Subject: Robot laser welding cell for our rental fleet

Hello,

We rent welding equipment to small sheet-metal shops. They now ask for a robot laser welding cell that arrives complete, with laser, cooling and controls on board. We would take 200 a year. Customers change monthly, operators are new to the machine, and nobody is gentle with it.

It must roll through a 1.1 m doorway, stand on 1.1 by 2.0 m of floor and stay under 900 kg for our tail lifts. After a move it should weld again within two hours, without re-teaching.

Parts measure up to 500 by 600 mm and 200 mm high, and often come in by crane. The beam must reach every seam from above and tilted up to 45 degrees. We need 3 kW of laser power and seams repeated within ±0.1 mm. The robot must carry 12 kg, with its centre of gravity 120 mm in front of the tool flange and 75 mm off its axis. Our other tools fit a 62 mm pilot, eight M4 on a 56 mm circle and one 4 mm dowel.

Sites give 380 V three-phase, fused at 40 A, of which you may use 16 kW, plus 6 bar air and bottled argon. Halls are dusty, 5 to 35 °C. The customer's booth keeps people out; its door switch, outside stop and reset must act on your cell, in line with ISO 10218 and IEC 60825. An operator must be able to change the protective glass in five minutes without exposing the other optics.

We can pay €55,000 per cell, with tooling written off over the first year.

We assume you work as machine builders usually do: your own machining, sheet-metal, welding and assembly shops, and suppliers for forgings, mouldings, extrusions, every kind of casting, gears, electronics, drives and optics.

Regards,
Fleet purchasing

---

**What the work asks of the arm**

The part lies with its front edge 160 mm behind the cell's front, and the arm stands at the rear, 1,345 mm behind the front. Seams then lie 585 to 1,211 mm from the first axis. The welding head puts its focus 360 mm ahead of the wrist centre and 135 mm beside the last axis.

The far corner, with the beam tilted 45° back toward the robot, is the worst place. The wrist centre must stand 1,295 mm in front of the shoulder and 100 mm below it, so 1,299 mm away. Links of 640 mm and √(700² + 195²) = 727 mm give 1,367 mm.

A gantry over the table would reach the same seams, but its beam would stand in the crane's way. An arm at the rear leaves the top, front and sides open.

**One plate for robot and fixture**

Re-teaching is needed when robot and work shift against each other. A robot on its own column would do that at every move. So both stand on one 20 mm steel plate, 830 by 1,680 mm, with M8 fixture threads on a 100 mm grid. Two pins locate the arm. Its four M16 screws pass through the table into a 25 mm plate welded between two frame beams.

With the arm stretched sideways, its weight and the load tilt the cell with about 640 N m. The levelling feet stand 383 mm from the centre line, so 700 kg × 9.81 × 0.383 m gives 2,630 N m against it. That also exceeds the shoulder's 1,900 N m peak.

**Fitting laser, water and electrics under the table**

The chiller is 700 mm long, the laser 620 mm, and the drives 180 mm deep. In a row they take 1,500 of the 1,600 mm between the end sills, and the conduit's loop needs about 320 mm more. So the laser sits on a shelf above the chiller. A partition behind them carries the drives and switchgear on its rear face, away from the chiller. The head's two water hoses still pass behind it on their way to the conduit. A leak there or anywhere in the conduit would wet live parts. Keeping water off them is missed: each hose needs an outer hose, closed at the head and open only in front of the partition. Its way has to be worked out, since between end sleeve and head the leads lie only 6 mm apart, centre to centre.

**Six drives from three motor sizes**

The shoulder is worst off at full stretch. With estimated masses for lower arm, elbow, forearm, wrist and load:

(12 × 0.32 + 29 × 0.72 + 11 × 1.05 + 4 × 1.37 + 12 × 1.56) × 9.81 ≈ 590 N m.

| Axis | Needed at rest | Motor × ratio, before losses | Rated |
|---|---|---|---|
| J1 | none, upright | 6.4 × 3 × 32.54 = 625 N m | 490 |
| J2 | about 590 | 6.4 × 129 = 826 | 700 |
| J3 | about 205 | 3.2 × 126 = 403 | 340 |
| J4, J5 | 25 from the load | 0.8 × 60 = 48 | 33 |
| J6 | 9 | 0.8 × 44 = 35 | 20 |

J5's load is 12 × 9.81 × √(0.195² + 0.075²) = 25 N m. The J2 brake holds 10 × 129 = 1,290 N m.

J1 to J3 use bought cycloidal reducers with their own output bearings. Their lost motion matters most for ±0.1 mm, because the encoders resolve far finer. J1's is hollow for the cables, so its motor stands beside it and drives through spur gears. The wrist uses hypoid sets and crossed roller bearings. J6's last pinion sits in an eccentric bush that is turned until the mesh has no play.

J1 to J3 end on polyurethane buffers. The wrist has software limits only.

**Castings that suit 200 a year**

Turret, lower arm, elbow, forearm and wrist housing are sand cast in A356 and milled on their seats. Pressure dies for five such bodies would have to be paid from 200 cells, which the price does not allow; milling them from solid would turn most of each block into chips. Sand casting asks for 1 to 1.5° of draft and about 3 mm of stock on milled faces.

The lower arm is hollow. Near its middle it is about 108 by 69 mm with 7 mm walls. Taken as a box, 1,900 N m gives 1,900,000 / 64,000 = 30 N/mm²; its rounded corners and the round window there raise that somewhat. Whether it lasts isn't shown: twist, and fatigue at the window's edge, have yet to be calculated.

Pedestal and gear deck are cast iron, since weight low in the arm costs no drive torque. Round pieces are turned, and wrist body and head housings milled from 6061. Only the six ABS covers have steel moulds: they are rounded or many-sided shells of 2.5 to 3 mm that would take long handwork in sheet.

The cabinet is a welded frame of box tube and bent 3 mm corner posts, with laser-cut, folded panels. None of it needs dedicated press tools.

**A head that survives new operators**

Two crossed scanners wobble the beam. An f 200 lens leaves 82 mm between nozzle tip and focus, which keeps the tip off the work. A cross jet blows spatter aside. The 28 mm cover glass lies in a drawer with one thumb screw, so it comes out without opening the lens housing. While it is out, the focusing lens would lie open to the drawer's slot through the 23 mm beam way, so a second, fixed glass of 37 by 4 mm closes that way. It shares the lens's seat, with a 1 mm ring between the two. It sets the focus 4 × (1 − 1/1.45) = 1.2 mm further out, which the tool length in the controller takes up. The camera looks through the second mirror, and a seam tracker sits on a bracket on top of the head. Optics, scanners, camera and tracker are bought.

**Fibre and hoses outside, motor cables mostly inside**

The 52 mm conduit cannot pass the 39 mm bore of the J1 cable pipe, and a larger hollow reducer would cost more and widen the base. So the conduit runs outside, through hinged holders on turret, lower arm and elbow. A loop under the table, with 210 mm bend radius, feeds it out as J1 turns. Motor cables climb through J1, loop round the shoulder outside, run inside the lower arm, loop round J3 and pass through the hollow J4.

**Stopping laser and arm**

The safety relay reads the booth door, the outside stop and the cell's own stops on two channels each. It opens the laser interlock at once, lets the drives brake for 0.5 s, then drops two contactors and the brake supply. Only the booth's reset closes it again.

**Building and servicing it**

The frame is welded and coated first. Floor, chiller, shelf with laser, and the wired partition follow, then rear panel, fascia, door and table. The arm is built up from the pedestal: J1 drive and turret, shoulder, lower arm, then elbow with forearm and wrist. Head and conduit holders follow, and the side panels go on last. Each side panel comes off with two locks. Grease rooms have an inlet and a drain.

**Check against the brief**

- Doorway 1.1 m: met, 926 mm with the castor pedals turned outward.
- Floor 1.1 by 2.0 m: met, 926 by 1,748 mm over pedals, stop button and main switch.
- Under 900 kg: met by estimate, 700 kg. The castors are too weak: on an uneven floor two opposite ones carry 350 kg each, and are rated for 250. Stronger ones must be chosen.
- Two hours, no re-teaching: to be tested.
- Part size and 45° tilt: reach met at the far corner, 1,299 of 1,367 mm, but clearance missed for low seams. The tracker hangs about 32 mm below the seam there and strikes the table; with J6 turned half round, the wrist centre would have to stand 1,486 mm out. The tracker must move, or fixtures raise the part. Clearance at the near edge, with the beam tilted away from the robot, and the conduit's run at such tilts are to be tested.
- 12 kg payload: within the ratings at rest on all axes, on estimated masses without the conduit. Its weight and the torque for moving must be added before this counts as met.
- Tool flange: met, with a 62 mm pilot, eight M4 on 56 mm and a 4 mm dowel hole.
- 3 kW laser: met, by the bought source's rating.
- ±0.1 mm: to be tested.
- Supply: 40 A met, 16 kW not shown. Left free, the drives would take about 3 kW and the cell 16.3 kW, 0.3 kW too much. So the controller must hold the drives to 2.5 kW: 9 kW laser + 4 kW chiller + 2.5 kW drives + about 0.3 kW for the two low-voltage supplies = 15.8 kW. As these are estimates, the limit must be set from the suppliers' highest inputs. That costs slower moves; how much slower is to be tested. The branches draw 15 + 8 + 9 = 32 A, behind a 40 A breaker.
- Air and argon: met, each has its own inlet and valve.
- Dust and 5 to 35 °C: to be tested; the cabinet is ventilated, not sealed. How dust is kept off the drives, and the heat balance, must be settled first.
- Booth signals: met. Conformity with the two standards: to be tested.
- Glass change: the five minutes are to be tested. Not exposing the other optics is met: while the drawer is out, the fixed glass, itself a protective one, covers the focusing lens.
- 200 a year: the processes suit it; capacity is to be tested.
- €55,000: not costed; a costing that includes the tooling is due before release. Sand castings, shared motor sizes and moulds for covers only serve it.

Three more weak spots remain. The bend radius of 200 mm usual for the fibre is missed on the arm: the conduit bends to 125 to 180 mm, and to about 80 mm at its end sleeve. A fibre that breaks at 3 kW can start a fire, so holders and sleeve must move until every bend keeps 200 mm at every seam, and the controller must refuse any pose that bends it tighter; both are to be worked out. A leaking water hose can wet live parts. And with this head fitted, the controller limits J5 and J6 so that head and support rod miss the forearm, but a software fault in the wrist meets no mechanical stop. Such stops, or safety-rated axis limits, must be designed in.

The outer hoses, the wider fibre bends, the stronger castors, the tracker's clearance and the wrist's stops or safety-rated limits are not in the model that follows, and all must be settled before release.

design.py (build123d, millimetres) builds the pieces and their assembly, and ends with product, the parts list, where each made piece names the folder of its shop programs. Its other words: bodies: what moves as one, the first standing still; joins: how the copies of a body hold; joints: a tree, each at 0 in the pose drawn; stops: copies that meet at the end of a range; couples: gears, screws, belts and cables; cables: drawn only; order: each copy with the way it comes from, and how far; show: about six seconds of the product at work; yearly: how many are made in a year; spec: the ratings, loads, sizes and flows of such a product; drives: what moves each axis; tools: tool points with their payload. Part 1 of 7:

FILE: design.py
"""Robot laser welding cell: a six-axis arm with a wobble head, on a cabinet that holds laser, chiller and drives."""

import math
from bisect import bisect
from collections import defaultdict, namedtuple
from contextlib import contextmanager
from functools import cache, partial
from itertools import accumulate

from build123d import *


# ---------------------------------------------------------------- main sizes
CAB_W, CAB_L = 830, 1680
SILL_Z, TABLE_Z, TABLE_T = 125, 925, 20
ROBOT_Y = 1345  # door face to J1
J2_OUT, J2_UP, LOWER_ARM, J4_UP, FOREARM, FLANGE_OUT = 75, 450, 640, 195, 700, 75
J2_POSE, J3_POSE, J5_POSE = 25, 35, 45
RANGES = {"J1": (-170, 170), "J2": (-85, 150), "J3": (-175, 95), "J4": (-195, 195), "J5": (-180, 180), "J6": (-450, 450)}
CONDUIT_D = 52
FIBRE_BEND = 210  # radius of the fibre and its conduit in the cabinet
STOCK, DRAFT = 3, 1.5  # machining stock and draft of the castings
LEAD = 0.5  # lead-in of seats and shafts
GRIP, BOND = 0.01, 0.04  # tightness of a bearing on its journal, and play of a bonded seat
NIP, SHIM = 0.2, 0.5  # how far a bearing's ring stands proud for its retainer to clamp it, and the nominal shim pack of a gear
O_RING_CORD, O_RING_GROOVE = 2, (2.7, 1.5)  # squeezed by a quarter
COVER_WALL, COVER_PAD, COVER_DRAFT, EDGE_DRAFT, SCALLOP = 3, 4, 2, 1, 9  # moulded covers: wall, seat under a screw, drafts, width of the way to a screw
SHUT_DRAFT = 3  # the edges of their windows, where steel shuts on steel

# ISO 261 pitch, ISO 273 clearance, ISO 4762 head, counterbore
Metric = namedtuple("Metric", "pitch clear head sink")
M = {2.5: Metric(0.45, 2.9, 4.5, 5), 3: Metric(0.5, 3.4, 5.5, 6), 4: Metric(0.7, 4.5, 7, 8), 5: Metric(0.8, 5.5, 8.5, 10), 6: Metric(1, 6.6, 10, 11),
     8: Metric(1.25, 9, 13, 14), 10: Metric(1.5, 11, 16, 17.5), 12: Metric(1.75, 13.5, 18, 20), 16: Metric(2, 18, 24, 26)}

# ---------------------------------------------------------------- patterns, sketches and features
WAYS = {"+X": Vector(1, 0, 0), "-X": Vector(-1, 0, 0), "+Y": Vector(0, 1, 0), "-Y": Vector(0, -1, 0), "+Z": Vector(0, 0, 1), "-Z": Vector(0, 0, -1)}
MIDDLE = (0, 0)
POINT = math.tan(math.radians(20)) / 2  # length of a 140 degree drill point for each mm of diameter


def polar(r, angle, centre=MIDDLE):
    return centre[0] + r * math.cos(math.radians(angle)), centre[1] + r * math.sin(math.radians(angle))


def circle_of(count, pcd, start=0, centre=MIDDLE):
    return tuple(polar(pcd / 2, start + k * 360 / count, centre) for k in range(count))


def grid(firsts, seconds):
    return tuple((a, b) for a in firsts for b in seconds)


def both(v, centre=0):
    return centre - v, centre + v


def row(count, pitch, centre=0):
    return [centre + (k - (count - 1) / 2) * pitch for k in range(count)]


def box_corners(a0, a1, b0, b1):
    return [(a0, b0), (a1, b0), (a1, b1), (a0, b1)]


def mirrored(half):
    """Corners on the positive side of the first axis, followed by their mirror images."""
    return [*half, *((a, -b, *r) for a, b, *r in reversed(half))]


def spot(axis, level, p):
    """The point at level along an axis; p lies on the other two axes, in the order X, Y, Z."""
    v = list(p[:2])
    v.insert("XYZ".index(axis[-1]), level)
    return Vector(v)


def seat(way, level, p=MIDDLE):
    """A place on a face, with z pointing out of it."""
    return Plane(spot(way, level, p), x_dir=WAYS["+Y" if "X" in way else "+X"], z_dir=WAYS[way]).location


def outline(axis, level, corners, r=0, inset=0):
    """A polygon across an axis, its corners (a, b) or (a, b, radius) rounded, and its sides moved in by inset."""
    points = [Vector(*c[:2]) for c in corners]
    turn = math.copysign(1, sum(p.cross(q).Z for p, q in zip(points, points[1:] + points[:1])))
    bends = []
    for k, p in enumerate(points):
        u, v = (p - points[k - 1]).normalized(), (points[(k + 1) % len(points)] - p).normalized()
        hand, cos = math.copysign(1, u.cross(v).Z), math.sqrt((1 + u.dot(v)) / 2)
        inward = Vector(-(u + v).Y, (u + v).X).normalized()
        p, radius = p + inward * (turn * inset / cos), corners[k][2] if len(corners[k]) > 2 else r
        radius = radius and max(radius - inset * turn * hand, 1)
        run = radius * math.sqrt(1 - cos ** 2) / cos
        bends.append([spot(axis, level, tuple(q)) for q in (p - u * run, p + inward * (hand * radius * (1 / cos - 1)), p + v * run)])
    edges = []
    for before, bend in zip(bends[-1:] + bends, bends):
        edges.append(Edge.make_line(before[2], bend[0]))
        if (bend[0] - bend[2]).length > 1e-6:
            edges.append(Edge.make_three_point_arc(*bend))
    return Face(Wire(edges))


def disc(axis, level, centre, d):
    return Face(Wire.make_circle(d / 2, Plane(seat("+" + axis, level, centre))))


def prism(axis, start, end, corners, r=0, mode=Mode.ADD):
    extrude(outline(axis, start, corners, r), end - start, dir=WAYS["+" + axis], mode=mode)


def block(x, y, z, r=0, axis="Z", mode=Mode.ADD):
    """A box between three pairs of coordinates, with the edges along one axis rounded."""
    spans = [x, y, z]
    along = spans.pop("XYZ".index(axis))
    prism(axis, *along, box_corners(*spans[0], *spans[1]), r, mode)


def boss(axis, start, end, at, d, mode=Mode.ADD):
    extrude([disc(axis, start, p, d) for p in at], end - start, dir=WAYS["+" + axis], mode=mode)


def taper(run, angle=DRAFT):
    return abs(run) * math.tan(math.radians(angle))


def drafted(axis, parting, ends, corners, r=0, mode=Mode.ADD, angle=DRAFT):
    """A cast or moulded prism, widest at the parting."""
    loft([outline(axis, v, corners, r, taper(v - parting, angle)) for v in sorted({parting, *ends})], ruled=True, mode=mode)


def drafted_boss(axis, parting, ends, at, d, mode=Mode.ADD):
    for p in at:
        loft([disc(axis, v, p, d - 2 * taper(v - parting)) for v in sorted({parting, *ends})], ruled=True, mode=mode)


def faceted(axis, rows, inset=0, mode=Mode.ADD):
    """A body through rows of (level, corners, corner radius), or with a fourth size by which that row is drawn in."""
    loft([outline(axis, level, corners, r, inset + sum(more)) for level, corners, r, *more in rows], ruled=True, mode=mode)


def cap(rows, edge, wall=0):
    """A cover's outside along +y, with a rounded edge at its end; with wall, the room inside it."""
    faceted("Y", [*rows[:-1], (rows[-1][0] - wall, *rows[-1][1:])], wall)
    fillet(edges().group_by(Axis.Y)[-1], max(edge - wall, 1))


def scallops(rim, end, screws, wall=0):
    """The ways in to a cover's screws, each given as (x, z, the angle that it opens to); with wall, the room that they take inside."""
    way = math.copysign(1, end - rim)
    floor = rim + way * (-1 if wall else COVER_PAD)
    for x, z, angle in screws:
        sections = []
        for y in (floor, end + way):
            half = SCALLOP / 2 + wall + taper(y - floor, EDGE_DRAFT)
            corners = [polar(side * half, angle + 90, polar(run, angle, (x, z))) for run, side in ((-half, 1), (30, 1), (30, -1), (-half, -1))]
            sections.append(outline("Y", y, corners, 2 + wall / 3))
        loft(sections, ruled=True, mode=Mode.SUBTRACT)


def ear(at, angle, half, root):
    """The corners of a lug round a screw, which points away from its wall at that angle."""
    return [polar(side * half, angle + 90, polar(run, angle, at)) for run, side in ((-root, -1), (half, -1), (half, 1), (-root, 1))]


def cover_holes(rim, screws):
    boss("Y", rim - COVER_PAD - 1, rim + COVER_PAD + 1, screws, 5)


def hollowed(outside, room, cuts={}):
    with BuildPart() as part:
        add(outside)
        add(room, mode=Mode.SUBTRACT)
        machine(cuts)
    return part.part


def revolved(points, mode=Mode.ADD):
    revolve(outline("Y", 0, points), Axis.Z, mode=mode)


# Like holes, entered from the side "way" at "level". sink: a counterbore (d, depth); cone: a countersink; over: rough metal above the level.
Holes = namedtuple("Holes", "way level at d depth kind blind sink cone over pitch", defaults=("drill", False, None, 0, 0, 0))
# A milled face (no depth), bore (size d) or pocket (size a, b, corner radius). cored: the hole that is there already. lead: the chamfer of a seat that fits.
Recess = namedtuple("Recess", "way level at size depth over fit cored lead", defaults=(0, 0, False, 0, LEAD))


def tapped(way, level, at, m, depth, blind=True, pitch=0, over=0):
    """In a blind hole the tap runs one pitch further than depth, for its lead."""
    pitch = pitch or M[m].pitch
    return Holes(way, level, at, m, depth + blind * pitch, "tap", blind, over=over, pitch=pitch)


def cleared(way, level, at, m, depth, sink=0, over=0):
    return Holes(way, level, at, M[m].clear, depth, sink=(M[m].sink, sink) if sink else None, over=over)


def reamed(way, level, at, d, depth, blind=True):
    return Holes(way, level, at, d, depth, "ream", blind)


RIVET_NUTS = {5: (7, 11), 6: (9, 13), 8: (11, 16)}  # body and length, by thread


def nut_holes(way, level, at, m, wall):
    """Holes for rivet nuts, sunk for their thin heads."""
    return Holes(way, level, at, RIVET_NUTS[m][0], wall, cone=RIVET_NUTS[m][0] + 1)


def zero_mark(way, level, at):
    """A drill point. Each joint has one on either link, and the two stand in line at its zero."""
    return Holes(way, level, [at], 3, 0.6, blind=True, over=1.5)


def faced(way, level, at, size, over=STOCK + 1):
    return Recess(way, level, at, size, 0, over)


def pilot(h):
    """Diameter and depth of the drill that goes ahead of a tap or reamer."""
    d = {"drill": h.d, "tap": round((h.d - h.pitch) * 20) / 20, "ream": round(h.d - 0.2, 1)}[h.kind]
    return d, h.depth + h.blind * {"drill": 0, "tap": 2 * h.pitch, "ream": 1}[h.kind]


def hole_section(h):
    r, (d, deep) = h.d / 2, pilot(h)
    mouth = [(r, h.over)]
    if h.sink:
        mouth = [(h.sink[0] / 2, h.over), (h.sink[0] / 2, -h.sink[1]), (r, -h.sink[1])]
    elif h.cone or h.kind == "ream":
        wide = h.cone / 2 or r + 0.3
        mouth = [(wide, 0), (r, r - wide)]
    ahead = [(d / 2, -h.depth), (d / 2, -deep)] if deep > h.depth else []
    return [(0, mouth[0][1]), *mouth, (r, -h.depth), *ahead, (0, -deep - h.blind * POINT * d)]


def machine(cuts):
    """Cuts a piece's faces, seats, pockets and holes."""
    for c in cuts.values():
        if isinstance(c, Holes):
            section, at = hole_section(c), c.at
        elif isinstance(c.size, tuple):
            out, (a, b, r) = 1 if "+" in c.way else -1, c.size
            prism(c.way[1], c.level - out * c.depth, c.level + out * c.over, box_corners(*both(a / 2, c.at[0]), *both(b / 2, c.at[1])), r, Mode.SUBTRACT)
            continue
        else:
            r, at = c.size / 2, [c.at]
            mouth = [(r + c.lead, 0), (r, -c.lead)] if c.fit and c.lead else [(r, c.over)]
            section = [(0, mouth[0][1]), *mouth, (r, -c.depth), (0, -c.depth)]
        with Locations(*(seat(c.way, c.level, p) for p in at)):
            add(Solid.revolve(outline("Y", 0, section), 360, Axis.Z), mode=Mode.SUBTRACT)


# A turned piece along Z from z = start. outside and inside: steps of (diameter, up to z), or (diameter, up to z, end diameter) for a cone.
Round = namedtuple("Round", "start outside inside edge", defaults=((), LEAD))


def contour(start, steps):
    points, z = [], start
    for d, to, *end in steps:
        points += [p for p in ((d / 2, z), ((end or [d])[0] / 2, to)) if p not in points[-1:]]
        z = to
    return points


def round_section(piece):
    """Half the section as (radius, z), with the square outer corners chamfered."""
    end = piece.outside[-1][1]
    points = [Vector(p) for p in contour(piece.start, piece.outside) + contour(piece.start, piece.inside or [(0, end)])[::-1]]
    section = []
    for k, p in enumerate(points):
        u, v = p - points[k - 1], points[(k + 1) % len(points)] - p
        edge = min(piece.edge, 0.4 * u.length, 0.4 * v.length)
        square = p.X > 0 and edge > 0.15 and u.normalized().cross(v.normalized()).Z > 0.999
        section += [p - u.normalized() * edge, p + v.normalized() * edge] if square else [p]
    return [(p.X, p.Y) for p in section]


def turned(piece, cuts={}):
    with BuildPart() as part:
        revolved(round_section(piece))
        machine(cuts)
    return part.part


def ring(bore, outside, width, start=0, edge=0.3):
    return turned(Round(start, [(outside, start + width)], [(bore, start + width)] if bore else (), edge))


# Sheet metal. The web lies on z = 0; each flange folds up to the right of the line from start to end, at one thickness of radius.
# Cut-outs are (a, b, diameter) or (a, b, length, width, corner radius); on a flange, a runs from its start and b is the height.
Sheet = namedtuple("Sheet", "t web cutouts flanges cuts", defaults=((), (), {}))
Flange = namedtuple("Flange", "start end height cutouts tip", defaults=((), None))


def tray(w, h, t, legs, cutouts=(), flange_cutouts={}, cuts={}):
    """A panel of outside size w by h, with flanges of the given heights on its sides S, E, N and W."""
    inset = {side: 2 * t * (side in legs) for side in "SENW"}
    web = box_corners(inset["W"] - w / 2, w / 2 - inset["E"], inset["S"] - h / 2, h / 2 - inset["N"])
    flanges = []
    for k, side in enumerate("SENW"):
        start, end = web[k], web[(k + 1) % 4]
        if side in legs:
            flanges.append(Flange(start, end, legs[side], [(abs(a - start[k % 2]), *rest) for a, *rest in flange_cutouts.get(side, ())]))
    return Sheet(t, web, cutouts, flanges, cuts)


def cutout(c):
    a, b, *size = c
    if len(size) == 1:
        return disc("Z", 0, (a, b), size[0])
    if size[2] * 2 == size[1]:
        r, run = size[2], size[0] / 2 - size[2]
        ends = [[(a + side * run, b - side * r), (a + side * (run + r), b), (a + side * run, b + side * r)] for side in (1, -1)]
        return Face(Wire([*(Edge.make_three_point_arc(*end) for end in ends), *(Edge.make_line(one[2], other[0]) for one, other in (ends, ends[::-1]))]))
    return outline("Z", 0, box_corners(*both(size[0] / 2, a), *both(size[1] / 2, b)), size[2])


def pierced(corners, cutouts):
    """corners: a polygon, or the diameter of a disc."""
    whole = disc("Z", 0, MIDDLE, corners) if isinstance(corners, int) else outline("Z", 0, corners)
    return Face(whole.outer_wire(), [cutout(c).outer_wire() for c in cutouts])


def leg_corners(flange, t):
    length = math.dist(flange.start, flange.end)
    if not flange.tip:
        return box_corners(0, length, 2 * t, flange.height)
    return [(0, 2 * t), (length, 2 * t), (length, 6 * t), *flange.tip, (0, 6 * t)]


def folded(sheet):
    t = sheet.t
    with BuildPart() as part:
        extrude(pierced(sheet.web, sheet.cutouts), t, dir=WAYS["+Z"])
        for flange in sheet.flanges:
            start, run = Vector(flange.start), Vector(flange.end) - Vector(flange.start)
            out = run.normalized().cross(WAYS["+Z"])
            strip = Face(Wire.make_polygon([start, start + run, start + run + Vector(0, 0, t), start + Vector(0, 0, t)]))
            revolve(strip, Axis(start + Vector(0, 0, 2 * t), -run), 90)
            extrude(Plane(start + out * t, x_dir=run, z_dir=out) * pierced(leg_corners(flange, t), flange.cutouts), t, dir=out)
        machine(sheet.cuts)
    return part.part


# Box tube along X, w wide along Y and h high along Z.
Tube = namedtuple("Tube", "w h wall length cuts", defaults=({},))


def sawn(tube):
    with BuildPart() as part:
        with BuildSketch(Plane.YZ):
            RectangleRounded(tube.w, tube.h, tube.wall + 2)
            RectangleRounded(tube.w - 2 * tube.wall, tube.h - 2 * tube.wall, 2, mode=Mode.SUBTRACT)
        extrude(amount=tube.length / 2, both=True)
        machine(tube.cuts)
    return part.part


# Involute spur teeth of 20 degrees, one of them on +X.
Teeth = namedtuple("Teeth", "module count start end thinning", defaults=(0.08,))
PRESSURE = math.radians(20)


def half_tooth_angle(teeth, r):
    pitch = teeth.module * teeth.count / 2
    angle = math.acos(min(pitch * math.cos(PRESSURE) / r, 1))
    return math.degrees((math.pi * teeth.module / 2 - teeth.thinning) / (2 * pitch) + math.tan(PRESSURE) - PRESSURE - math.tan(angle) + angle)


def cut_teeth(teeth):
    m, count = teeth.module, teeth.count
    pitch, half_tooth = m * count / 2, partial(half_tooth_angle, teeth)
    base, root, tip = pitch * math.cos(PRESSURE), pitch - 1.25 * m, pitch + m
    foot = max(root, base)
    radii, edges = (foot, (foot + tip) / 2, tip), []
    for k in range(count):
        a, after = k * 360 / count, (k + 1) * 360 / count
        edges += [Edge.make_three_point_arc(*(polar(r, a + side * half_tooth(r)) for r in radii)) for side in (-1, 1)]
        edges.append(Edge.make_line(polar(tip, a - half_tooth(tip)), polar(tip, a + half_tooth(tip))))
        edges.append(Edge.make_line(polar(root, a + half_tooth(foot)), polar(root, after - half_tooth(foot))))
        if foot > root:
            edges += [Edge.make_line(polar(root, a + side * half_tooth(foot)), polar(foot, a + side * half_tooth(foot))) for side in (-1, 1)]
    gaps = Face(Wire.make_circle(tip + m), [Wire(edges)]).moved(Pos(0, 0, teeth.start))
    extrude(gaps, teeth.end - teeth.start, dir=WAYS["+Z"], mode=Mode.SUBTRACT)


# Flowing links, lofted through rows of sections.
def section(x, y0, y1, z0, z1, n, mid, slope, side):
    """The outline across X at x: y0 to y1 wide at height mid, z0 to z1 high. n: 2 an ellipse, 3 full, 6 nearly square; (above, below) if they differ. Both halves lean in from mid by slope, the draft."""
    y, half, edges = (y0 + y1) / 2, (y1 - y0) / 2, []
    for high, power in zip((z1 - mid, z0 - mid), n if isinstance(n, tuple) else (n, n)):
        if abs(high) < 1e-6:
            edges.append(Edge.make_line((x, y1, mid), (x, y0, mid)))
            continue
        lean = min(slope * abs(high), 0.6 * half)
        turns = [k * math.pi / 400 for k in range(401)]
        rise = [abs(math.sin(t)) ** (2 / power) if 0 < k < 400 else 0 for k, t in enumerate(turns)]
        fine = [Vector(x, y + (half - lean * r) * math.copysign(abs(math.cos(t)) ** (2 / power), math.cos(t)), mid + high * r) for t, r in zip(turns, rise)]
        run = [0, *accumulate((b - a).length for a, b in zip(fine, fine[1:]))]
        spots = [(bisect(run, s := run[-1] * k / 12) - 1, s) for k in range(1, 12)]
        points = [fine[0], *(fine[i] + (fine[i + 1] - fine[i]) * ((s - run[i]) / (run[i + 1] - run[i])) for i, s in spots), fine[-1]]
        ways = [Vector(0, -lean, way * high).normalized() * (run[-1] / 12) for way in (1, -1)]
        edges.append(Edge.make_spline(points, ways, parameters=list(range(13)), scale=False))
    return Wire([edges[side < 0], Edge.make_line((x, y0, mid), (x, y1, mid))] if side else edges)


def rounded(s, depth, how):
    """Rows that close the end s over depth: a "dome", a barrel about "y" or "z" (which narrows at its tip, for draft), or "flat" with an edge of that radius."""
    x, y0, y1, z0, z1, n, mid = s
    y, out = (y0 + y1) / 2, []
    for f in (0.12, 0.2, 0.3, 0.4, 0.5, 0.6, 0.7, 0.8, 0.87, 0.93, 0.97, 0.99, 1):
        fy, fz = {"dome": (f, f), "y": (1, f), "z": (f, 1 - (1 - f) ** 4 * 1.3), "flat": (1, 1)}[how]
        edge = abs(depth) * (1 - f) * (how == "flat")
        out.append((x + depth * (1 - math.sqrt(1 - f * f)), y + (y0 - y) * fy + edge, y + (y1 - y) * fy - edge, mid + (z0 - mid) * fz + edge, mid + (z1 - mid) * fz - edge, n, mid))
    return out


def eased(rows, sizes, least):
    """Rows of numbers at even steps, on curves that pass through the given ones and never overshoot them: a loft through uneven sections bulges."""
    steps = [math.hypot(b[0] - a[0], max(abs(v - u) for u, v in zip(a[sizes], b[sizes]))) for a, b in zip(rows, rows[1:])]
    rates = [[(v - u) / h for u, v in zip(a, b)] for a, b, h in zip(rows, rows[1:], steps)]
    slopes = [rates[0], *([2 * p * q / (p + q) if p * q > 0 else 0 for p, q in zip(a, b)] for a, b in zip(rates, rates[1:])), rates[-1]]
    out, count = [], min(max(round(sum(steps) / 15), least), 40)
    for i in range(count):
        s, k = i * sum(steps) / (count - 1), 0
        while k < len(steps) - 1 and s > steps[k]:
            s, k = s - steps[k], k + 1
        t, h = s / steps[k], steps[k]
        out.append([(1 + 2 * t) * (1 - t) ** 2 * a + t * (1 - t) ** 2 * h * p + t * t * (3 - 2 * t) * b + t * t * (t - 1) * h * q for a, b, p, q in zip(rows[k], rows[k + 1], slopes[k], slopes[k + 1])])
    return out


def even(rows):
    flat = [(*r[:5], *(r[5] if isinstance(r[5], tuple) else (r[5], r[5])), r[6]) for r in rows]
    return [(*r[:5], (r[5], r[6]), r[7]) for r in eased(flat, slice(1, 5), 20)]


def swept(rows, wall=0):
    """A smooth body along Y through rows of (y, corners), each corner (x, z, radius); with wall, the room inside it, open at the first row."""
    count = len(rows[0][1])
    flat = [(y - wall, *(corner[k] for k in range(3) for corner in corners)) for y, corners in rows]
    sections = [outline("Y", y, [sizes[k::count] for k in range(count)], inset=wall) for y, *sizes in eased(flat, slice(1, 1 + 2 * count), 28)]
    add(Solid.make_loft([face.outer_wire() for face in sections]))


def laid(rows, wall, start, end, past):
    rows = [(*r[:5], r[5] if len(r) > 5 else 2.5, r[6] if len(r) > 6 else (r[3] + r[4]) / 2) for r in rows]
    if wall:
        slope = lambda k, i: (rows[min(k + 1, len(rows) - 1)][i] - rows[max(k - 1, 0)][i]) / (rows[min(k + 1, len(rows) - 1)][0] - rows[max(k - 1, 0)][0])
        rows = [(r[0], *(r[i] + wall * math.hypot(1, slope(k, i)) * (1 if i % 2 else -1) for i in range(1, 5)), *r[5:]) for k, r in enumerate(rows)]
    for way, how in ((1, start), (-1, end)):
        first, rest = (rows[0], rows[1:]) if way > 0 else (rows[-1], rows[-2::-1])
        first = (first[0] + way * (wall if how else -past * bool(wall)), *first[1:])
        rows = ((rounded(first, way * max(how[0] - wall, 1), how[1]) if how else [first]) + rest)[::way]
    return even(rows)


def flowing(rows, wall=0.0, start=None, end=None, side=0, past=1.0, draft=1.5, at=Plane.XY):
    """A smooth solid along X through rows (x, y0, y1, z0, z1, n, mid); n and mid may be left off; mid = z0 (a flat bottom) is for solid bodies with square or dome ends only.
    start, end: (depth, "dome", "y", "z" or "flat") closes that end inside the first or last x, round or with an edge radius, and the next row lies further in than depth; None cuts it square and leaves it open.
    With wall: the room inside, which runs past an open end. side: 1 or -1 gives only what lies above or below mid; a room then reaches 1 past it, so that a half shell is the one less the other. at: where X, Y and Z lie."""
    rows = [(*r[:6], r[6] - side * bool(wall)) for r in laid(rows, wall, start, end, past)]
    near = [(rows[max(k - 1, 0)], rows[min(k + 1, len(rows) - 1)]) for k in range(len(rows))]
    steep = [min(math.hypot(1, max(abs(b[1] - a[1]), abs(b[2] - a[2])) / (b[0] - a[0])), 4) for a, b in near]
    return Solid.make_loft([at * section(*r, math.tan(math.radians(draft)) * s, side) for r, s in zip(rows, steep)])


# ---------------------------------------------------------------- cabinet: welded frame
FRAME_TOP = TABLE_Z - TABLE_T
FRAME_H = FRAME_TOP - SILL_Z
POST_FRONT, POST_SIDE, POST_CHAMFER = 50, 90, 14
POST_T, POST_RETURN = 3, 32
RAIL_W, RAIL_H, SILL_H = 40, 60, 30
FLOOR_Z = SILL_Z + SILL_H
GAP_W, GAP_L = CAB_W - 2 * POST_FRONT, CAB_L - 2 * POST_SIDE  # between the posts
BEAM_L, RAIL_X = CAB_W - 2 * RAIL_W, (CAB_W - RAIL_W) / 2
TOP_BEAM_YS = (115, 630, ROBOT_Y - 200, ROBOT_Y + 200)
FLOOR_BEAM_YS = (210, 700, 1100, 1470)
UPRIGHT_W, UPRIGHT_L = 20, FRAME_H - RAIL_H - SILL_H
UPRIGHT_X, UPRIGHT_Z = (BEAM_L + UPRIGHT_W) / 2, FLOOR_Z + UPRIGHT_L / 2
LOCK_YS, LOCK_Z = both(688, CAB_L / 2), 762
PARTITION_Y, PARTITION_Z, PARTITION_SCREWS = 1000, 500, row(3, 290)
SHELF_Z, SHELF_BEAM_YS = 590, (LOCK_YS[0], PARTITION_Y - RAIL_W / 2)
TABLE_SCREWS, PANEL_PEGS, PEG_IN = row(4, 420), both(600), 11.5
DECK_SCREW_X, UNIT_SCREW_X = 350, 320
PANEL_SCREW_ZS, PANEL_SCREW_IN = (*both(FRAME_H / 2 - 35), *both(FRAME_H / 2 - 115)), 18  # in the posts' returns
PIVOT_X, PIVOT_Y = 353, 9  # the door's axis

POST_PATH = [(POST_FRONT, POST_RETURN), (POST_FRONT, 0), (POST_CHAMFER, 0), (0, POST_CHAMFER), (0, POST_SIDE), (POST_RETURN, POST_SIDE)]
POST_CUTS = {"panel screws": nut_holes("+X", POST_FRONT, grid([PANEL_SCREW_IN], PANEL_SCREW_ZS), 5, POST_T)}


@cache
def make_corner_post():
    """Bent channel with the chamfered outer corner at the origin."""
    t, (first, *bends, last) = POST_T, POST_PATH
    shift = t * math.tan(math.radians(22.5))
    inside = [(POST_RETURN, POST_SIDE - t), (t, POST_SIDE - t, t), (t, POST_CHAMFER + shift, t), (POST_CHAMFER + shift, t, t), (POST_FRONT - t, t, t), (POST_FRONT - t, POST_RETURN)]
    with BuildPart() as part:
        prism("Z", *both(FRAME_H / 2), [first, *((x, y, 2 * t) for x, y in bends), last, *inside])
        machine(POST_CUTS)
    return part.part


TOP_RAIL = Tube(RAIL_W, RAIL_H, 4, GAP_L, {"table screws": nut_holes("+Z", RAIL_H / 2, grid(TABLE_SCREWS, [0]), 8, 4)})
SIDE_SILL = Tube(RAIL_W, SILL_H, 3, GAP_L, {"panel pegs": nut_holes("+Z", SILL_H / 2, grid(PANEL_PEGS, [PEG_IN - RAIL_W / 2]), 5, 3)})
FRONT_SILL = Tube(RAIL_W, SILL_H, 3, GAP_W, {"door pivot": nut_holes("+Z", SILL_H / 2, [(PIVOT_X, PIVOT_Y - RAIL_W / 2)], 5, 3)})
REAR_SILL = Tube(RAIL_W, SILL_H, 3, GAP_W)
TOP_BEAM = Tube(RAIL_W, RAIL_H, 4, BEAM_L)
CROSS_BEAM = Tube(RAIL_W, SILL_H, 3, BEAM_L, {
    "sheet screws": nut_holes("+Z", SILL_H / 2, grid(both(DECK_SCREW_X), [0]), 5, 3),
    "chiller screws": nut_holes("+Z", SILL_H / 2, grid(both(UNIT_SCREW_X), [0]), 6, 3)})
LOCK_UPRIGHT = Tube(RAIL_W, UPRIGHT_W, 3, UPRIGHT_L, {"panel lock": nut_holes("+Z", UPRIGHT_W / 2, [(LOCK_Z - UPRIGHT_Z, 0)], 6, 3)})
MIDDLE_UPRIGHT = Tube(UPRIGHT_W, RAIL_W, 3, UPRIGHT_L, {"partition screws": nut_holes("+Z", RAIL_W / 2, grid(PARTITION_SCREWS, [0]), 5, 3)})


@cache
def make_top_rail():
    return sawn(TOP_RAIL)


@cache
def make_side_sill():
    return sawn(SIDE_SILL)


@cache
def make_front_sill():
    return sawn(FRONT_SILL)


@cache
def make_rear_sill():
    return sawn(REAR_SILL)


@cache
def make_top_beam():
    return sawn(TOP_BEAM)


@cache
def make_cross_beam():
    return sawn(CROSS_BEAM)


@cache
def make_lock_upright():
    return sawn(LOCK_UPRIGHT)


@cache
def make_middle_upright():
    return sawn(MIDDLE_UPRIGHT)


FOOT_PLATE_W, FOOT_PLATE_L, FOOT_PLATE_T = 74, 200, 10
FOOT_AT, CASTOR_AT = (32, 50), (38, 160)  # from the cabinet's corner; the wheel swivels clear of a raised foot
CASTOR_SCREWS = grid(both(23), both(27))
FOOT_PLATE = Sheet(FOOT_PLATE_T, [(POST_CHAMFER, 0), (FOOT_PLATE_W, 0, 5), (FOOT_PLATE_W, FOOT_PLATE_L, 5), (0, FOOT_PLATE_L, 5), (0, POST_CHAMFER)], cuts={
    "levelling foot": tapped("+Z", FOOT_PLATE_T, [FOOT_AT], 16, FOOT_PLATE_T, False),
    "castor screws": tapped("+Z", FOOT_PLATE_T, [(CASTOR_AT[0] + a, CASTOR_AT[1] + b) for a, b in CASTOR_SCREWS], 8, FOOT_PLATE_T, False)})

BASE_BOLTS = grid(both(145), both(145))
BASE_DOWELS = [(-105, 146), (105, -146)]
SUB_PLATE_T, SUB_PLATE_W = 25, TOP_BEAM_YS[3] - TOP_BEAM_YS[2] - RAIL_W
SUB_PLATE = Sheet(SUB_PLATE_T, box_corners(*both(SUB_PLATE_W / 2), *both(SUB_PLATE_W / 2)), [(*MIDDLE, 220)],
                  cuts={"robot bolts": tapped("+Z", SUB_PLATE_T, BASE_BOLTS, 16, SUB_PLATE_T, False)})

CONDUIT_HOLE, HARNESS_HOLE, GROMMET_D = (0, 1605), (-170, 1605), 66  # behind the base
GUIDE_SCREWS, GUIDE_FLANGE, GUIDE_H = circle_of(4, 104, 45), (120, 6), 30  # of the conduit's trumpet
HOLDER_FOOT, HOLDER_SCREWS, BRACKET_T = 46, both(11), 4
HANGER_L, HANGER_LAP, CONDUIT_GRIP_X = 180, 50, BEAM_L / 2 - BRACKET_T - HOLDER_FOOT  # the hanger laps the right top rail
CONDUIT_GRIP_AT = (CONDUIT_GRIP_X, CONDUIT_HOLE[1] - math.sqrt((2 * FIBRE_BEND) ** 2 - (CONDUIT_GRIP_X - CONDUIT_HOLE[0]) ** 2),
                   FRAME_TOP - RAIL_H + HANGER_LAP - HANGER_L)  # where the conduit ends under the table, a loop's width from its hole
HANGER = Sheet(BRACKET_T, [(-25, -22, 5), (25, -22, 5), (25, HANGER_L), (-25, HANGER_L)], [(y, 0, M[6].clear) for y in HOLDER_SCREWS])
FIXTURE_HOLES = grid(row(7, 100), row(9, 100, 560))
TABLE = Sheet(TABLE_T, [(x * (CAB_W / 2 - a), CAB_L / 2 + y * (CAB_L / 2 - POST_CHAMFER + a))
                        for x, y in ((1, -1), (1, 1), (-1, 1), (-1, -1)) for a in (0, POST_CHAMFER)[::x * y]],
              [(*CONDUIT_HOLE, GROMMET_D), (*HARNESS_HOLE, GROMMET_D), *((x, ROBOT_Y + y, M[16].clear) for x, y in BASE_BOLTS)], cuts={
    "frame screws": Holes("+Z", TABLE_T, grid(both(RAIL_X), [CAB_L / 2 + y for y in TABLE_SCREWS]), M[8].clear, TABLE_T, cone=18),
    "robot dowels": reamed("+Z", TABLE_T, [(y, ROBOT_Y - x) for x, y in BASE_DOWELS], 12, TABLE_T, False),
    "guide screws": tapped("+Z", TABLE_T, [(CONDUIT_HOLE[0] + a, CONDUIT_HOLE[1] + b) for a, b in GUIDE_SCREWS], 6, 11),
    "fixture holes": tapped("+Z", TABLE_T, FIXTURE_HOLES, 8, 12)})


@cache
def make_foot_plate():
    return folded(FOOT_PLATE)


@cache
def make_sub_plate():
    return folded(SUB_PLATE)


@cache
def make_conduit_hanger():
    return folded(HANGER)


@cache
def make_table():
    return folded(TABLE)


# ---------------------------------------------------------------- cabinet: door and panels, each drawn as seen from inside
PANEL_T, PANEL_LEG = 1.5, 19.5
FASCIA_H, FASCIA_T = 145, 2
FASCIA_Z = FRAME_TOP - FASCIA_H / 2
DOOR_W, DOOR_GAP = GAP_W - 6, 2
DOOR_H = FRAME_H - SILL_H - FASCIA_H - 2 * DOOR_GAP
DOOR_Z = FLOOR_Z + DOOR_GAP + DOOR_H / 2
VENT, VENT_XS, VENT_ZS = (46, 8, 4), row(9, 60), row(8, 20, 279)
LATCH_X, LATCH_Z, LATCH_W, LATCH_H = -299, 456, 32, 120
LATCH_SCREWS = grid([-LATCH_X], both(LATCH_H / 2 - 8, LATCH_Z - DOOR_Z))
PIVOT_D = 6
DOOR = tray(DOOR_W, DOOR_H, PANEL_T, dict.fromkeys("SENW", PANEL_LEG),
            [*((x, z - DOOR_Z, *VENT) for x, z in grid(VENT_XS, VENT_ZS)), (-LATCH_X, LATCH_Z - DOOR_Z, LATCH_W - 7, LATCH_H - 32, 2), *((*p, M[4].clear) for p in LATCH_SCREWS)],
            cuts={"lower pivot": Holes("-Y", -DOOR_H / 2, [(-PIVOT_X, PIVOT_Y)], PIVOT_D + 0.2, PANEL_T), "upper pivot": Holes("+Y", DOOR_H / 2, [(-PIVOT_X, PIVOT_Y)], PIVOT_D + 0.2, PANEL_T)})
DOOR_STOP = Sheet(3, [(0, 0), (16, 0, 3), (16, 40, 3), (0, 40)])

CONTROL_W, CONTROL_H, CONTROL_Z = 440, 58, 854
KNOB_XS, STOP_X, PORT_XS, SWITCH_Z = (-40, 40, 120), 192, (-185, -134), 858
SWITCH_HOLE = 22.3  # IEC 60947-5-1
LIGHT_BAR_L, LIGHT_BAR_H, LIGHT_BAR_Z = 340, 16, 792
SWITCH_XS = (*PORT_XS, *KNOB_XS, STOP_X)
FASCIA_SCREW_ZS = [SILL_Z + FRAME_H / 2 + z for z in PANEL_SCREW_ZS[1::2]]
FASCIA = tray(GAP_W, FASCIA_H, FASCIA_T, dict.fromkeys("SEW", 30),
              [*((-x, SWITCH_Z - FASCIA_Z, SWITCH_HOLE) for x in SWITCH_XS), (0, LIGHT_BAR_Z - FASCIA_Z, LIGHT_BAR_L, LIGHT_BAR_H, 1)],
              dict.fromkeys("EW", [(z - FASCIA_Z, PANEL_SCREW_IN, 6) for z in FASCIA_SCREW_ZS]),
              {"door pivot": cleared("-Y", -FASCIA_H / 2, [(-PIVOT_X, PIVOT_Y)], 5, FASCIA_T)})
CONTROL_PLATE = Sheet(2, [(*p, 6) for p in box_corners(*both(CONTROL_W / 2), *both(CONTROL_H / 2))], [(x, SWITCH_Z - CONTROL_Z, SWITCH_HOLE) for x in SWITCH_XS])

SIDE_H = UPRIGHT_L - 2
SIDE_Z = FLOOR_Z + SIDE_H / 2
SIDE_PANEL = tray(GAP_L - 4, SIDE_H, PANEL_T, dict.fromkeys("SENW", PANEL_LEG), [(y - CAB_L / 2, LOCK_Z - SIDE_Z, 16.5) for y in LOCK_YS], {"S": [(y, PEG_IN, 11) for y in PANEL_PEGS]})

REAR_H = FRAME_H - SILL_H - 4
REAR_Z = FLOOR_Z + 2 + REAR_H / 2
DUCT_X, DUCT_Z, DUCT_D = -170, 310, 240
GUARD_SCREWS = circle_of(4, DUCT_D + 24, 45)
FAN_AT, FAN_SCREWS = grid(both(170), [760]), grid(both(52.5), both(52.5))  # 120 mm fans
MAIN_SWITCH_AT, MAINS_AT, INLETS_AT = (270, 560), (270, 240), grid((165, 210), [240])  # the inlets: shielding gas and air
PENDANT_AT, BOOTH_AT = (-100, 560), (-230, 560)  # sockets for the pendant, and for the booth's guard and reset button
MAIN_SWITCH_D, MAIN_SWITCH_SCREWS, MAINS_GLAND, TAPPING_PILOT = 56, grid(both(29), both(29)), 32, 3.3
REAR_SCREW_ZS = [SILL_Z + FRAME_H / 2 + z for z in PANEL_SCREW_ZS[1:3]]
REAR_PANEL = tray(GAP_W, REAR_H, PANEL_T, dict.fromkeys("SENW", 30), [
    (DUCT_X, DUCT_Z - REAR_Z, DUCT_D - 8), *((DUCT_X + a, DUCT_Z + b - REAR_Z, TAPPING_PILOT) for a, b in GUARD_SCREWS),
    *((x + a, z + b - REAR_Z, 40, *VENT[1:]) for x, z in FAN_AT for a, b in grid(row(2, 46), row(7, 14))),
    *((x + a, z + b - REAR_Z, M[4].clear) for x, z in FAN_AT for a, b in FAN_SCREWS),
    *((MAIN_SWITCH_AT[0] + a, MAIN_SWITCH_AT[1] + b - REAR_Z, TAPPING_PILOT) for a, b in MAIN_SWITCH_SCREWS),
    *((x, z - REAR_Z, d) for (x, z), d in ((MAIN_SWITCH_AT, MAIN_SWITCH_D + 1), (MAINS_AT, MAINS_GLAND + 0.5), *((at, SWITCH_HOLE) for at in (PENDANT_AT, BOOTH_AT, *INLETS_AT))))],
    dict.fromkeys("EW", [(z - REAR_Z, PANEL_SCREW_IN, 6) for z in REAR_SCREW_ZS]))

DECK_T, DECK_W = 2, GAP_W - 6  # floor and shelf
FLOOR_L, SHELF_L = CAB_L - 2 * RAIL_W - 10, SHELF_BEAM_YS[1] - SHELF_BEAM_YS[0] + 30
SHELF_Y = sum(SHELF_BEAM_YS) / 2
CHILLER_SCREWS, LASER_SCREWS = grid(both(UNIT_SCREW_X), FLOOR_BEAM_YS[:2]), grid(both(235), (240, 760))
FLOOR_SCREWS, SHELF_SCREWS = grid(both(DECK_SCREW_X), FLOOR_BEAM_YS), grid(both(DECK_SCREW_X), SHELF_BEAM_YS)
FLOOR_VENT, FLOOR_VENTS = (150, 8, 4), grid(row(4, 166), [*row(3, 16, 82), *row(9, 16, 880), *row(6, 16, 1220)])  # with the door's slots, the chiller draws at 5 m/s; the last rows feed the fans
FLOOR = tray(DECK_W, FLOOR_L, DECK_T, dict.fromkeys("SN", 16), [(x, y - CAB_L / 2, *size) for at, size in ((CHILLER_SCREWS, [8]), (FLOOR_SCREWS, [7]), (FLOOR_VENTS, FLOOR_VENT)) for x, y in at])
SHELF = tray(DECK_W, SHELF_L, DECK_T, dict.fromkeys("EW", 25), [(x, y - SHELF_Y, 7) for x, y in SHELF_SCREWS] + [(x, y - SHELF_Y, 6) for x, y in LASER_SCREWS])

# The partition parts the wet side from the electrics, and carries them on its rear face
DRIVE_V, LARGE_DRIVE_US, SMALL_DRIVE_US, CONTROLLER_U, CASE_EARS = 205, row(3, 82, -248), row(3, 57, -36), 125, 95
BOARD_AT, BOARD_W, BOARD_H, BOARD_T = (285, 235), 130, 90, 1.6
BOARD_R, BOARD_SCREWS = 3, grid(both(BOARD_W / 2 - 5), both(BOARD_H / 2 - 5))
BOARD_INLET, BOARD_CONTROL, BOARD_OUTPUTS = (-58, 12), (0, 35), grid(row(8, 13), [-35])  # its plugs; the outputs: six brakes, gas valve, air valve
DIN_V, DIN_L, DIN_SCREWS = 10, 660, row(3, 320)
RESISTOR_AT, VALVES_AT, EARTH_AT = (-240, -190), grid((-5, -85), [-200]), (-345, -90)
WET_HOLE, LASER_HOLE = (-130, -110), (235, 135)
CASE_SCREWS = grid((*LARGE_DRIVE_US, *SMALL_DRIVE_US, CONTROLLER_U), both(CASE_EARS, DRIVE_V))
RESISTOR_SCREWS, VALVE_SCREWS = grid(both(CASE_EARS, RESISTOR_AT[0]), RESISTOR_AT[1:]), [(end, v) for u, v in VALVES_AT for end in both(26, u)]
CLINCHED, CLINCH_D, STANDOFF_D = [*CASE_SCREWS, *RESISTOR_SCREWS, *VALVE_SCREWS, *grid(DIN_SCREWS, [DIN_V])], 5.4, 4.2
PARTITION = tray(2 * UPRIGHT_X + 16, UPRIGHT_L - 12, DECK_T, dict.fromkeys("SN", 20), [
    *((u, v, 7) for u, v in grid(both(UPRIGHT_X), PARTITION_SCREWS)), (-DUCT_X, DUCT_Z - PARTITION_Z, DUCT_D + 6), (*WET_HOLE, GROMMET_D), (*LASER_HOLE, GROMMET_D), (*EARTH_AT, M[5].clear)], cuts={
    "clinch nuts": Holes("+Z", DECK_T, CLINCHED, CLINCH_D, DECK_T),
    "standoffs": Holes("+Z", DECK_T, [(BOARD_AT[0] + u, BOARD_AT[1] + v) for u, v in BOARD_SCREWS], STANDOFF_D, DECK_T)})


@cache
def make_door():
    return folded(DOOR)


@cache
def make_door_stop():
    return folded(DOOR_STOP)


@cache
def make_fascia():
    return folded(FASCIA)


@cache
def make_control_plate():
    return folded(CONTROL_PLATE)


@cache
def make_side_panel():
    return folded(SIDE_PANEL)


@cache
def make_rear_panel():
    return folded(REAR_PANEL)


@cache
def make_floor():
    return folded(FLOOR)


@cache
def make_shelf():
    return folded(SHELF)


@cache
def make_partition():
    return folded(PARTITION)


# ---------------------------------------------------------------- servo motors, in three sizes
# The mounting face is z = 0 and the shaft points to +z. bearing, seal: bore, outside, width. flange: side, thickness, screw circle, screw.
class Motor(namedtuple("Motor", "size body stator rotor stack winding front bearing seal tip pilot flange tie brake encoder cap_floor power_thread lead_hole")):
    end = property(lambda m: -m.front - m.stack - 2 * m.winding - 5)  # the housing's open end
    stack_top = property(lambda m: -m.front - m.winding - 1)
    shield_back = property(lambda m: m.end - m.bearing[2])
    brake_back = property(lambda m: m.shield_back - m.brake[1])
    encoder_back = property(lambda m: m.brake_back - m.encoder[1])
    cap_inside = property(lambda m: m.encoder_back - 3)
    cap_back = property(lambda m: m.cap_inside - m.cap_floor)
    cap_flange = property(lambda m: m.tie)
    collar = property(lambda m: m.bearing[0] + (m.bearing[1] - m.bearing[0]) // 4)
    ties = property(lambda m: circle_of(4, (m.body + m.stator) / 2))
    brake_screws = property(lambda m: circle_of(3, m.brake[0] - M[m.tie].head - 1, 60))
    lead_at = property(lambda m: ((m.brake[0] + 1 - m.lead_hole) / 2, 0))
    hub_square = property(lambda m: 1.2 * m.bearing[0])
    sockets = property(lambda m: [(side * (m.brake[0] - m.power_thread - 3) / 2, 0) for side in (1, -1)])
    mounts = property(lambda m: circle_of(4, m.flange[2], 45))


LARGE = Motor("Large", 124, 110, 66, 48, 11, 16, (20, 42, 12), (20, 35, 6), (19, 33), (80, 4), (130, 12, 145, 8), 4, (90, 30), (48, 16), 5, 16, 8)
MEDIUM = Motor("Medium", 88, 76, 46, 44, 7, 13, (15, 32, 9), (15, 26, 6), (14, 30), (60, 4), (90, 10, 100, 6), 3, (62, 22), (36, 13), 5, 16, 7)
SMALL = Motor("Small", 52, 42, 24, 42, 4, 9, (10, 22, 6), (10, 18, 4), (8, 26), (28, 2.5), (0, 0, 40, 4), 2.5, (36, 14), (24, 10), 4, 12, 5)
SIGNAL_THREAD, SOCKET_PITCH = 10, 1
KEYS = {19: (6, 18, 3.5, 2.8), 14: (5, 16, 3, 2.3), 8: (3, 14, 1.8, 1.4)}  # DIN 6885 width, length, and depth in shaft and hub, by shaft
BRAKE_FLAT, COUNTER_PLATE, DISC_ROOM, AIR_GAP, ENCODER_PILOT = 1, 2, 4, 0.3, 1.5


def housing_round(m):
    side, thick, pcd, screw = m.flange
    flange = [(m.body, -thick), (pcd + 3 * screw - 2, 0)] if side else [(m.body, -1.5), (pcd + screw + 3, 0)]
    return Round(m.end, [*flange, (m.pilot[0], m.pilot[1])],
                 [(m.stator, m.stack_top), (m.stator - 2, -m.front), (m.bearing[1] - GRIP, m.bearing[2] - m.front), (m.seal[1], m.pilot[1])])


def housing_cuts(m):
    side, thick, _, screw = m.flange
    return {"mounting holes": cleared("+Z", 0, m.mounts, screw, thick) if side else tapped("+Z", 0, m.mounts, screw, 5.5),
            "tie screws": tapped("-Z", m.end, m.ties, m.tie, 2 * m.tie + 4)}


def motor_housing(m):
    with BuildPart() as part:
        revolved(round_section(housing_round(m)))
        if m.flange[0]:
            block(both(m.flange[0] / 2), both(m.flange[0] / 2), (m.end, m.pilot[1]), mode=Mode.INTERSECT)
        machine(housing_cuts(m))
    return part.part


def shaft_round(m):
    journal = m.bearing[0]
    return Round(m.encoder_back + 2, [(journal - 4, m.brake_back - 1), (journal - 1, m.shield_back + 2), (journal + GRIP, m.end + 2.7), (m.collar - 1, m.stack_top),
                                      (m.collar, -m.front), (journal + GRIP, m.pilot[1] + 1), (m.tip[0], m.tip[1])])


def shaft_cuts(m):
    (d, length), hub = m.tip, m.bearing[0] - 1
    wide, long, deep, _ = KEYS[d]
    return {"brake flat": Recess("+X", hub / 2, (0, m.shield_back - m.brake[1] / 2 - 2), (hub + 8, m.brake[1] + 4, 3.5), BRAKE_FLAT),
            "key seat": Recess("+X", d / 2, (0, length - 3 - long / 2), (wide, long, wide / 2 - 0.01), deep)}


def motor_seat(name, m, way, level, at, cored=0):
    """A motor's pilot in a grease room's wall, with the recess for its O-ring."""
    wide, deep = O_RING_GROOVE
    return {f"{name} O-ring": Recess(way, level, at, m.pilot[0] + 2 * wide, deep, cored=cored),
            f"{name} pilot": Recess(way, level + (deep if "-" in way else -deep), at, m.pilot[0], m.pilot[1] + 1 - deep, fit=True, cored=cored)}


def shield_round(m):
    return Round(m.shield_back, [(m.body, m.end), (m.stator - round(m.stator / 1000, 2), m.end + 3)], [(m.bearing[1] - 5, m.end + 2.5 - m.bearing[2]), (m.bearing[1] - GRIP, m.end + 3)])


def shield_cuts(m):
    thick = m.end - m.shield_back
    return {"tie screws": cleared("-Z", m.shield_back, m.ties, m.tie, thick),
            "brake screws": tapped("-Z", m.shield_back, m.brake_screws, m.tie, thick + 3, False),
            "winding leads": Holes("-Z", m.shield_back, [m.lead_at], m.lead_hole, thick + 3)}


def cap_round(m):
    bore = m.brake[0] + 2
    return Round(m.cap_back, [(bore + min(m.body - m.stator - 6, 6), m.shield_back - m.cap_flange), (m.body, m.shield_back)], [(0, m.cap_inside), (bore, m.shield_back)])


def cap_cuts(m):
    return {"tie screws": cleared("+Z", m.shield_back, m.ties, m.tie, m.cap_flange),
            "power socket": tapped("-Z", m.cap_back, m.sockets[:1], m.power_thread, m.cap_floor, False, SOCKET_PITCH),
            "encoder socket": tapped("-Z", m.cap_back, m.sockets[1:], SIGNAL_THREAD, m.cap_floor, False, SOCKET_PITCH)}


@cache
def make_motor_housing(m):
    return motor_housing(m)


@cache
def make_motor_shaft(m):
    return turned(shaft_round(m), shaft_cuts(m))


@cache
def make_motor_shield(m):
    return turned(shield_round(m), shield_cuts(m))


@cache
def make_motor_cap(m):
    return turned(cap_round(m), cap_cuts(m))


@cache
def make_stator(m):
    """Laminated stack with its end windings."""
    low, high, bore = m.stack_top - m.stack, m.stack_top, m.rotor + 1
    return turned(Round(low - m.winding, [(m.stator - 5, low), (m.stator - 2 * BOND, high), (m.stator - 5, high + m.winding)],
                        [(bore + 3, low), (bore, high), (bore + 3, high + m.winding)]))


@cache
def make_rotor(m):
    return ring(m.collar - 1 + BOND, m.rotor, m.stack, m.stack_top - m.stack, LEAD)


@cache
def make_lead_bush(m):
    return ring(m.lead_hole - 2, m.lead_hole, m.end + 3 - m.shield_back, m.shield_back)


def brake_passages(m):
    return {"screws": cleared("+Z", m.shield_back, m.brake_screws, m.tie, m.brake[1] + 2), "leads": Holes("+Z", m.shield_back, [m.lead_at], m.lead_hole, m.brake[1] + 2)}


def brake_disc_d(m):
    return m.brake[0] - 2 * M[m.tie].head - 4


@cache
def make_brake(m):
    """Coil body with its armature, and the steel counter plate, whose spigot centres it in the shield. The springs pinch the disc between the two."""
    plate, hub_way = m.shield_back - COUNTER_PLATE, 1.2 * m.hub_square + 0.6
    return turned(Round(m.brake_back, [(m.brake[0], m.shield_back), (m.bearing[1] - 5.03, m.shield_back + 2)],
                        [(m.encoder[0], m.brake_back + ENCODER_PILOT + 0.1), (m.bearing[0] + 2, plate - DISC_ROOM - 2), (hub_way, plate - DISC_ROOM), (brake_disc_d(m) + 1, plate), (hub_way, m.shield_back + 2)], 0.3),
                  brake_passages(m))

@cache
def make_brake_hub(m):
    """Square outside, with a D bore."""
    bore, faces = m.bearing[0] - 1 + BOND, both(DISC_ROOM / 2 + 1, m.shield_back - COUNTER_PLATE - DISC_ROOM / 2)
    with BuildPart() as part:
        add(ring(bore, 1.2 * m.hub_square, faces[1] - faces[0], faces[0]))
        block((bore / 2 - BRAKE_FLAT, bore / 2 + 0.5), both(bore / 3), faces)
        block(both(m.hub_square / 2), both(m.hub_square / 2), faces, mode=Mode.INTERSECT)
    return part.part


@cache
def make_brake_disc(m):
    """Friction disc, lined on both faces, that slides on the hub."""
    faces, half = both((DISC_ROOM - AIR_GAP) / 2, m.shield_back - COUNTER_PLATE - DISC_ROOM / 2), m.hub_square / 2 + 0.03
    with BuildPart() as part:
        boss("Z", *faces, [MIDDLE], brake_disc_d(m))
        block(both(half), both(half), faces, 1, mode=Mode.SUBTRACT)
    return part.part


@cache
def make_encoder(m):
    """Read head and its electronics in a cup, centred in the brake, on a flange that shares the brake's screws."""
    top = m.brake_back + ENCODER_PILOT
    return turned(Round(m.encoder_back, [(m.encoder[0], m.brake_back - 2), (m.brake[0], m.brake_back), (m.encoder[0] - 0.03, top)], [(0, m.encoder_back + 1.5), (m.encoder[0] - 4, top)], 0.3), brake_passages(m))


@cache
def make_code_disc(m):
    return turned(Round(m.encoder_back + 2, [(m.encoder[0] - 5, m.encoder_back + 3.5), (m.bearing[0], m.brake_back - 1)], [(m.bearing[0] - 4 + BOND, m.brake_back - 1)], 0.3))


def socket_sizes(thread):
    """Width, height and length of an angled socket with its plug."""
    return thread + 2, thread, thread * 1.5


@cache
def make_socket(thread):
    """Keyed angle socket with its plug; the cable leaves toward +y."""
    wide, high, long = socket_sizes(thread)
    with BuildPart() as part:
        revolved(round_section(Round(-5, [(thread, 0), (wide, high)])))
        boss("Y", 0, long, [(0, high / 2 + 0.2)], high - 1)
    return part.part


@cache
def make_key(shaft):
    wide, long = KEYS[shaft][:2]
    with BuildPart() as part:
        extrude(cutout((0, 0, long - 0.1, wide, wide / 2)), wide, dir=WAYS["+Z"])
    return part.part


def cut_keyway(shaft, start, end):
    wide, _, _, deep = KEYS[shaft]
    block((0, shaft / 2 + deep), both(wide / 2 + 0.01), (start, end), mode=Mode.SUBTRACT)


# ---------------------------------------------------------------- base and J1: x forward, y to the arm's left, z up from the table
FOOT_SIDE, FOOT_H, RELIEF_W, RELIEF_H = 335, 28, 150, 10
BASE_HALF, BASE_REAR, DECK_Z, DECK_TOP = 120, -160, 205, 253
J1_TEETH = Teeth(1.5, 32, 17, 33), Teeth(1.5, 96, 0, 13)  # pinion and wheel
J1_MOTOR_AT = (J1_TEETH[0].module * (J1_TEETH[0].count + J1_TEETH[1].count) / 2, 0)
J1_RATIO, J1_FLANGE_D, J1_PILOT_D, J1_OUTPUT_D, J1_BORE = 32.54, 222, 182, 150, 48  # hollow cycloidal reducer, size 50C
J1_SPIGOT, J1_FLANGE_H, J1_CASE_H, J1_OUTPUT_H = 14, 30, 44, 50
J1_CASE_SCREWS, J1_OUTPUT_SCREWS, J1_WHEEL_SCREWS = circle_of(8, 203, 22.5), circle_of(9, 118), circle_of(6, 64)
J1_WHEEL_Z, PIPE_D, PIPE_SEAL = DECK_Z + J1_TEETH[0].start + 1.5, 45, (45, 58, 7)
DECK_SCREWS, DECK_DOWELS = mirrored([(72, 98), (-141, 101)]), [(-118, 106), (48, -105)]
J1_STOP_AT, J1_OUTPUT_DOWEL = (136, 0), [polar(59, 20)]
J1_ZERO_AT, ZERO_PIN = (-126, 0), 6  # at the zero of J1 a pin drops through the turret's tail into the deck
J1_NIPPLE_AT, J1_DRAIN_AT, GREASE_THREAD = (122, -20), (-62, 35), 6
POST_SPIGOT = (20, 30)  # the buffer posts are pressed in, and bend before the castings break
PLUG_WINDOW, PLUG_Z = (150, 100, 12), 118
PLUG_PLATE_SCREWS = grid(both(85), both(58, PLUG_Z))
BATTERY_AT, BATTERY_BOX = (-96, 122), (108, 72, 20)
BATTERY_SCREWS = [(x, BATTERY_AT[1], angle) for x, angle in zip(both(BATTERY_BOX[0] / 2 - 6, BATTERY_AT[0]), (180, 0))]
BASE_COVER_SCREWS = [(132, 88), (132, -108), (-60, -139)]
EYEBOLTS = grid(both(108), [138])  # on the rear wall, to lift the arm by
PEDESTAL_WALL = mirrored([(96, 78), (104, 88), (70, BASE_HALF), (BASE_REAR, BASE_HALF)]) + mirrored([(58, -80), (36, -110), (-104, -110), (-126, -84), (BASE_REAR + 10, -72)])
PEDESTAL_WELL = mirrored([(152, 52), (60, 66), (30, 98), (-98, 98), (-138, 62)])
PEDESTAL_CUTS = {
    "foot face": faced("-Z", 0, MIDDLE, (FOOT_SIDE + 10, FOOT_SIDE + 10, 0)),
    "relief along": Recess("-Z", 0, MIDDLE, (FOOT_SIDE + 30, RELIEF_W, 0), RELIEF_H),
    "relief across": Recess("-Z", 0, MIDDLE, (RELIEF_W, FOOT_SIDE + 30, 0), RELIEF_H),
    "table dowels": reamed("-Z", 0, BASE_DOWELS, 12, 14),
    "cover screws": tapped("-Z", 0, BASE_COVER_SCREWS, 6, FOOT_H, False),
    "top face": faced("+Z", DECK_Z, (-28, 0), (280, 256, 0)),
    "deck screws": tapped("+Z", DECK_Z, DECK_SCREWS, 12, 24),
    "deck dowels": reamed("+Z", DECK_Z, DECK_DOWELS, 8, 10),
    "table bolts": cleared("+Z", FOOT_H, BASE_BOLTS, 16, FOOT_H, 16.5),
    "plug face": faced("-X", BASE_REAR + 1, (0, PLUG_Z), (194, 140, 8), 7),
    **{f"eyebolt seat {k}": faced("-X", BASE_REAR + 1, p, 28, 7) for k, p in enumerate(EYEBOLTS, 1)},
    "eyebolts": tapped("-X", BASE_REAR + 1, EYEBOLTS, 10, 19),
    "plug window": Recess("-X", BASE_REAR + 1, (0, PLUG_Z), PLUG_WINDOW, 30),
    "plug plate screws": tapped("-X", BASE_REAR + 1, PLUG_PLATE_SCREWS, 5, 10),
    "battery face": faced("+Y", BASE_HALF - 1, BATTERY_AT, (BATTERY_BOX[0] + 2, BATTERY_BOX[1] + 2, 7), 6),
    "battery screws": tapped("+Y", BASE_HALF - 1, BATTERY_SCREWS[1:], 4, 12, False),
    "rear battery screw": tapped("+Y", BASE_HALF - 1, BATTERY_SCREWS[:1], 4, 10),
    "battery lead": Holes("+Y", BASE_HALF - 1, [(BATTERY_AT[0] + 36, BATTERY_AT[1] - 22)], 10, 16),
}


@cache
def pedestal_casting():
    """Square foot with a well, and a wall that is open to the front for the J1 motor."""
    top = DECK_Z + STOCK
    with BuildPart() as part:
        drafted("Z", -STOCK, [FOOT_H], box_corners(*both(FOOT_SIDE / 2), *both(FOOT_SIDE / 2)), 12)
        loft([outline("Z", z, PEDESTAL_WALL, 6, -taper(top - z, 1.1)) for z in (FOOT_H - 1, top)], ruled=True)
        loft([outline("Z", z, PEDESTAL_WELL, 16, -taper(z + STOCK)) for z in (-STOCK - 1, FOOT_H + 1)], ruled=True, mode=Mode.SUBTRACT)
    return part.part


@cache
def make_base_pedestal():
    with BuildPart() as part:
        add(pedestal_casting())
        machine(PEDESTAL_CUTS)
    return part.part


def post_seat(way, level, at):
    return Recess(way, level, at, POST_SPIGOT[0], POST_SPIGOT[1] + 1, fit=True)


DECK_PLAN = mirrored([(119, 74), (70, BASE_HALF), (BASE_REAR, BASE_HALF)])
DECK_CROWN = mirrored([(114, 47, 100), (47, 114, 100), (-114, 114, 108)])
DECK_FLOOR, CHAMBER_D = DECK_Z + 16, 162
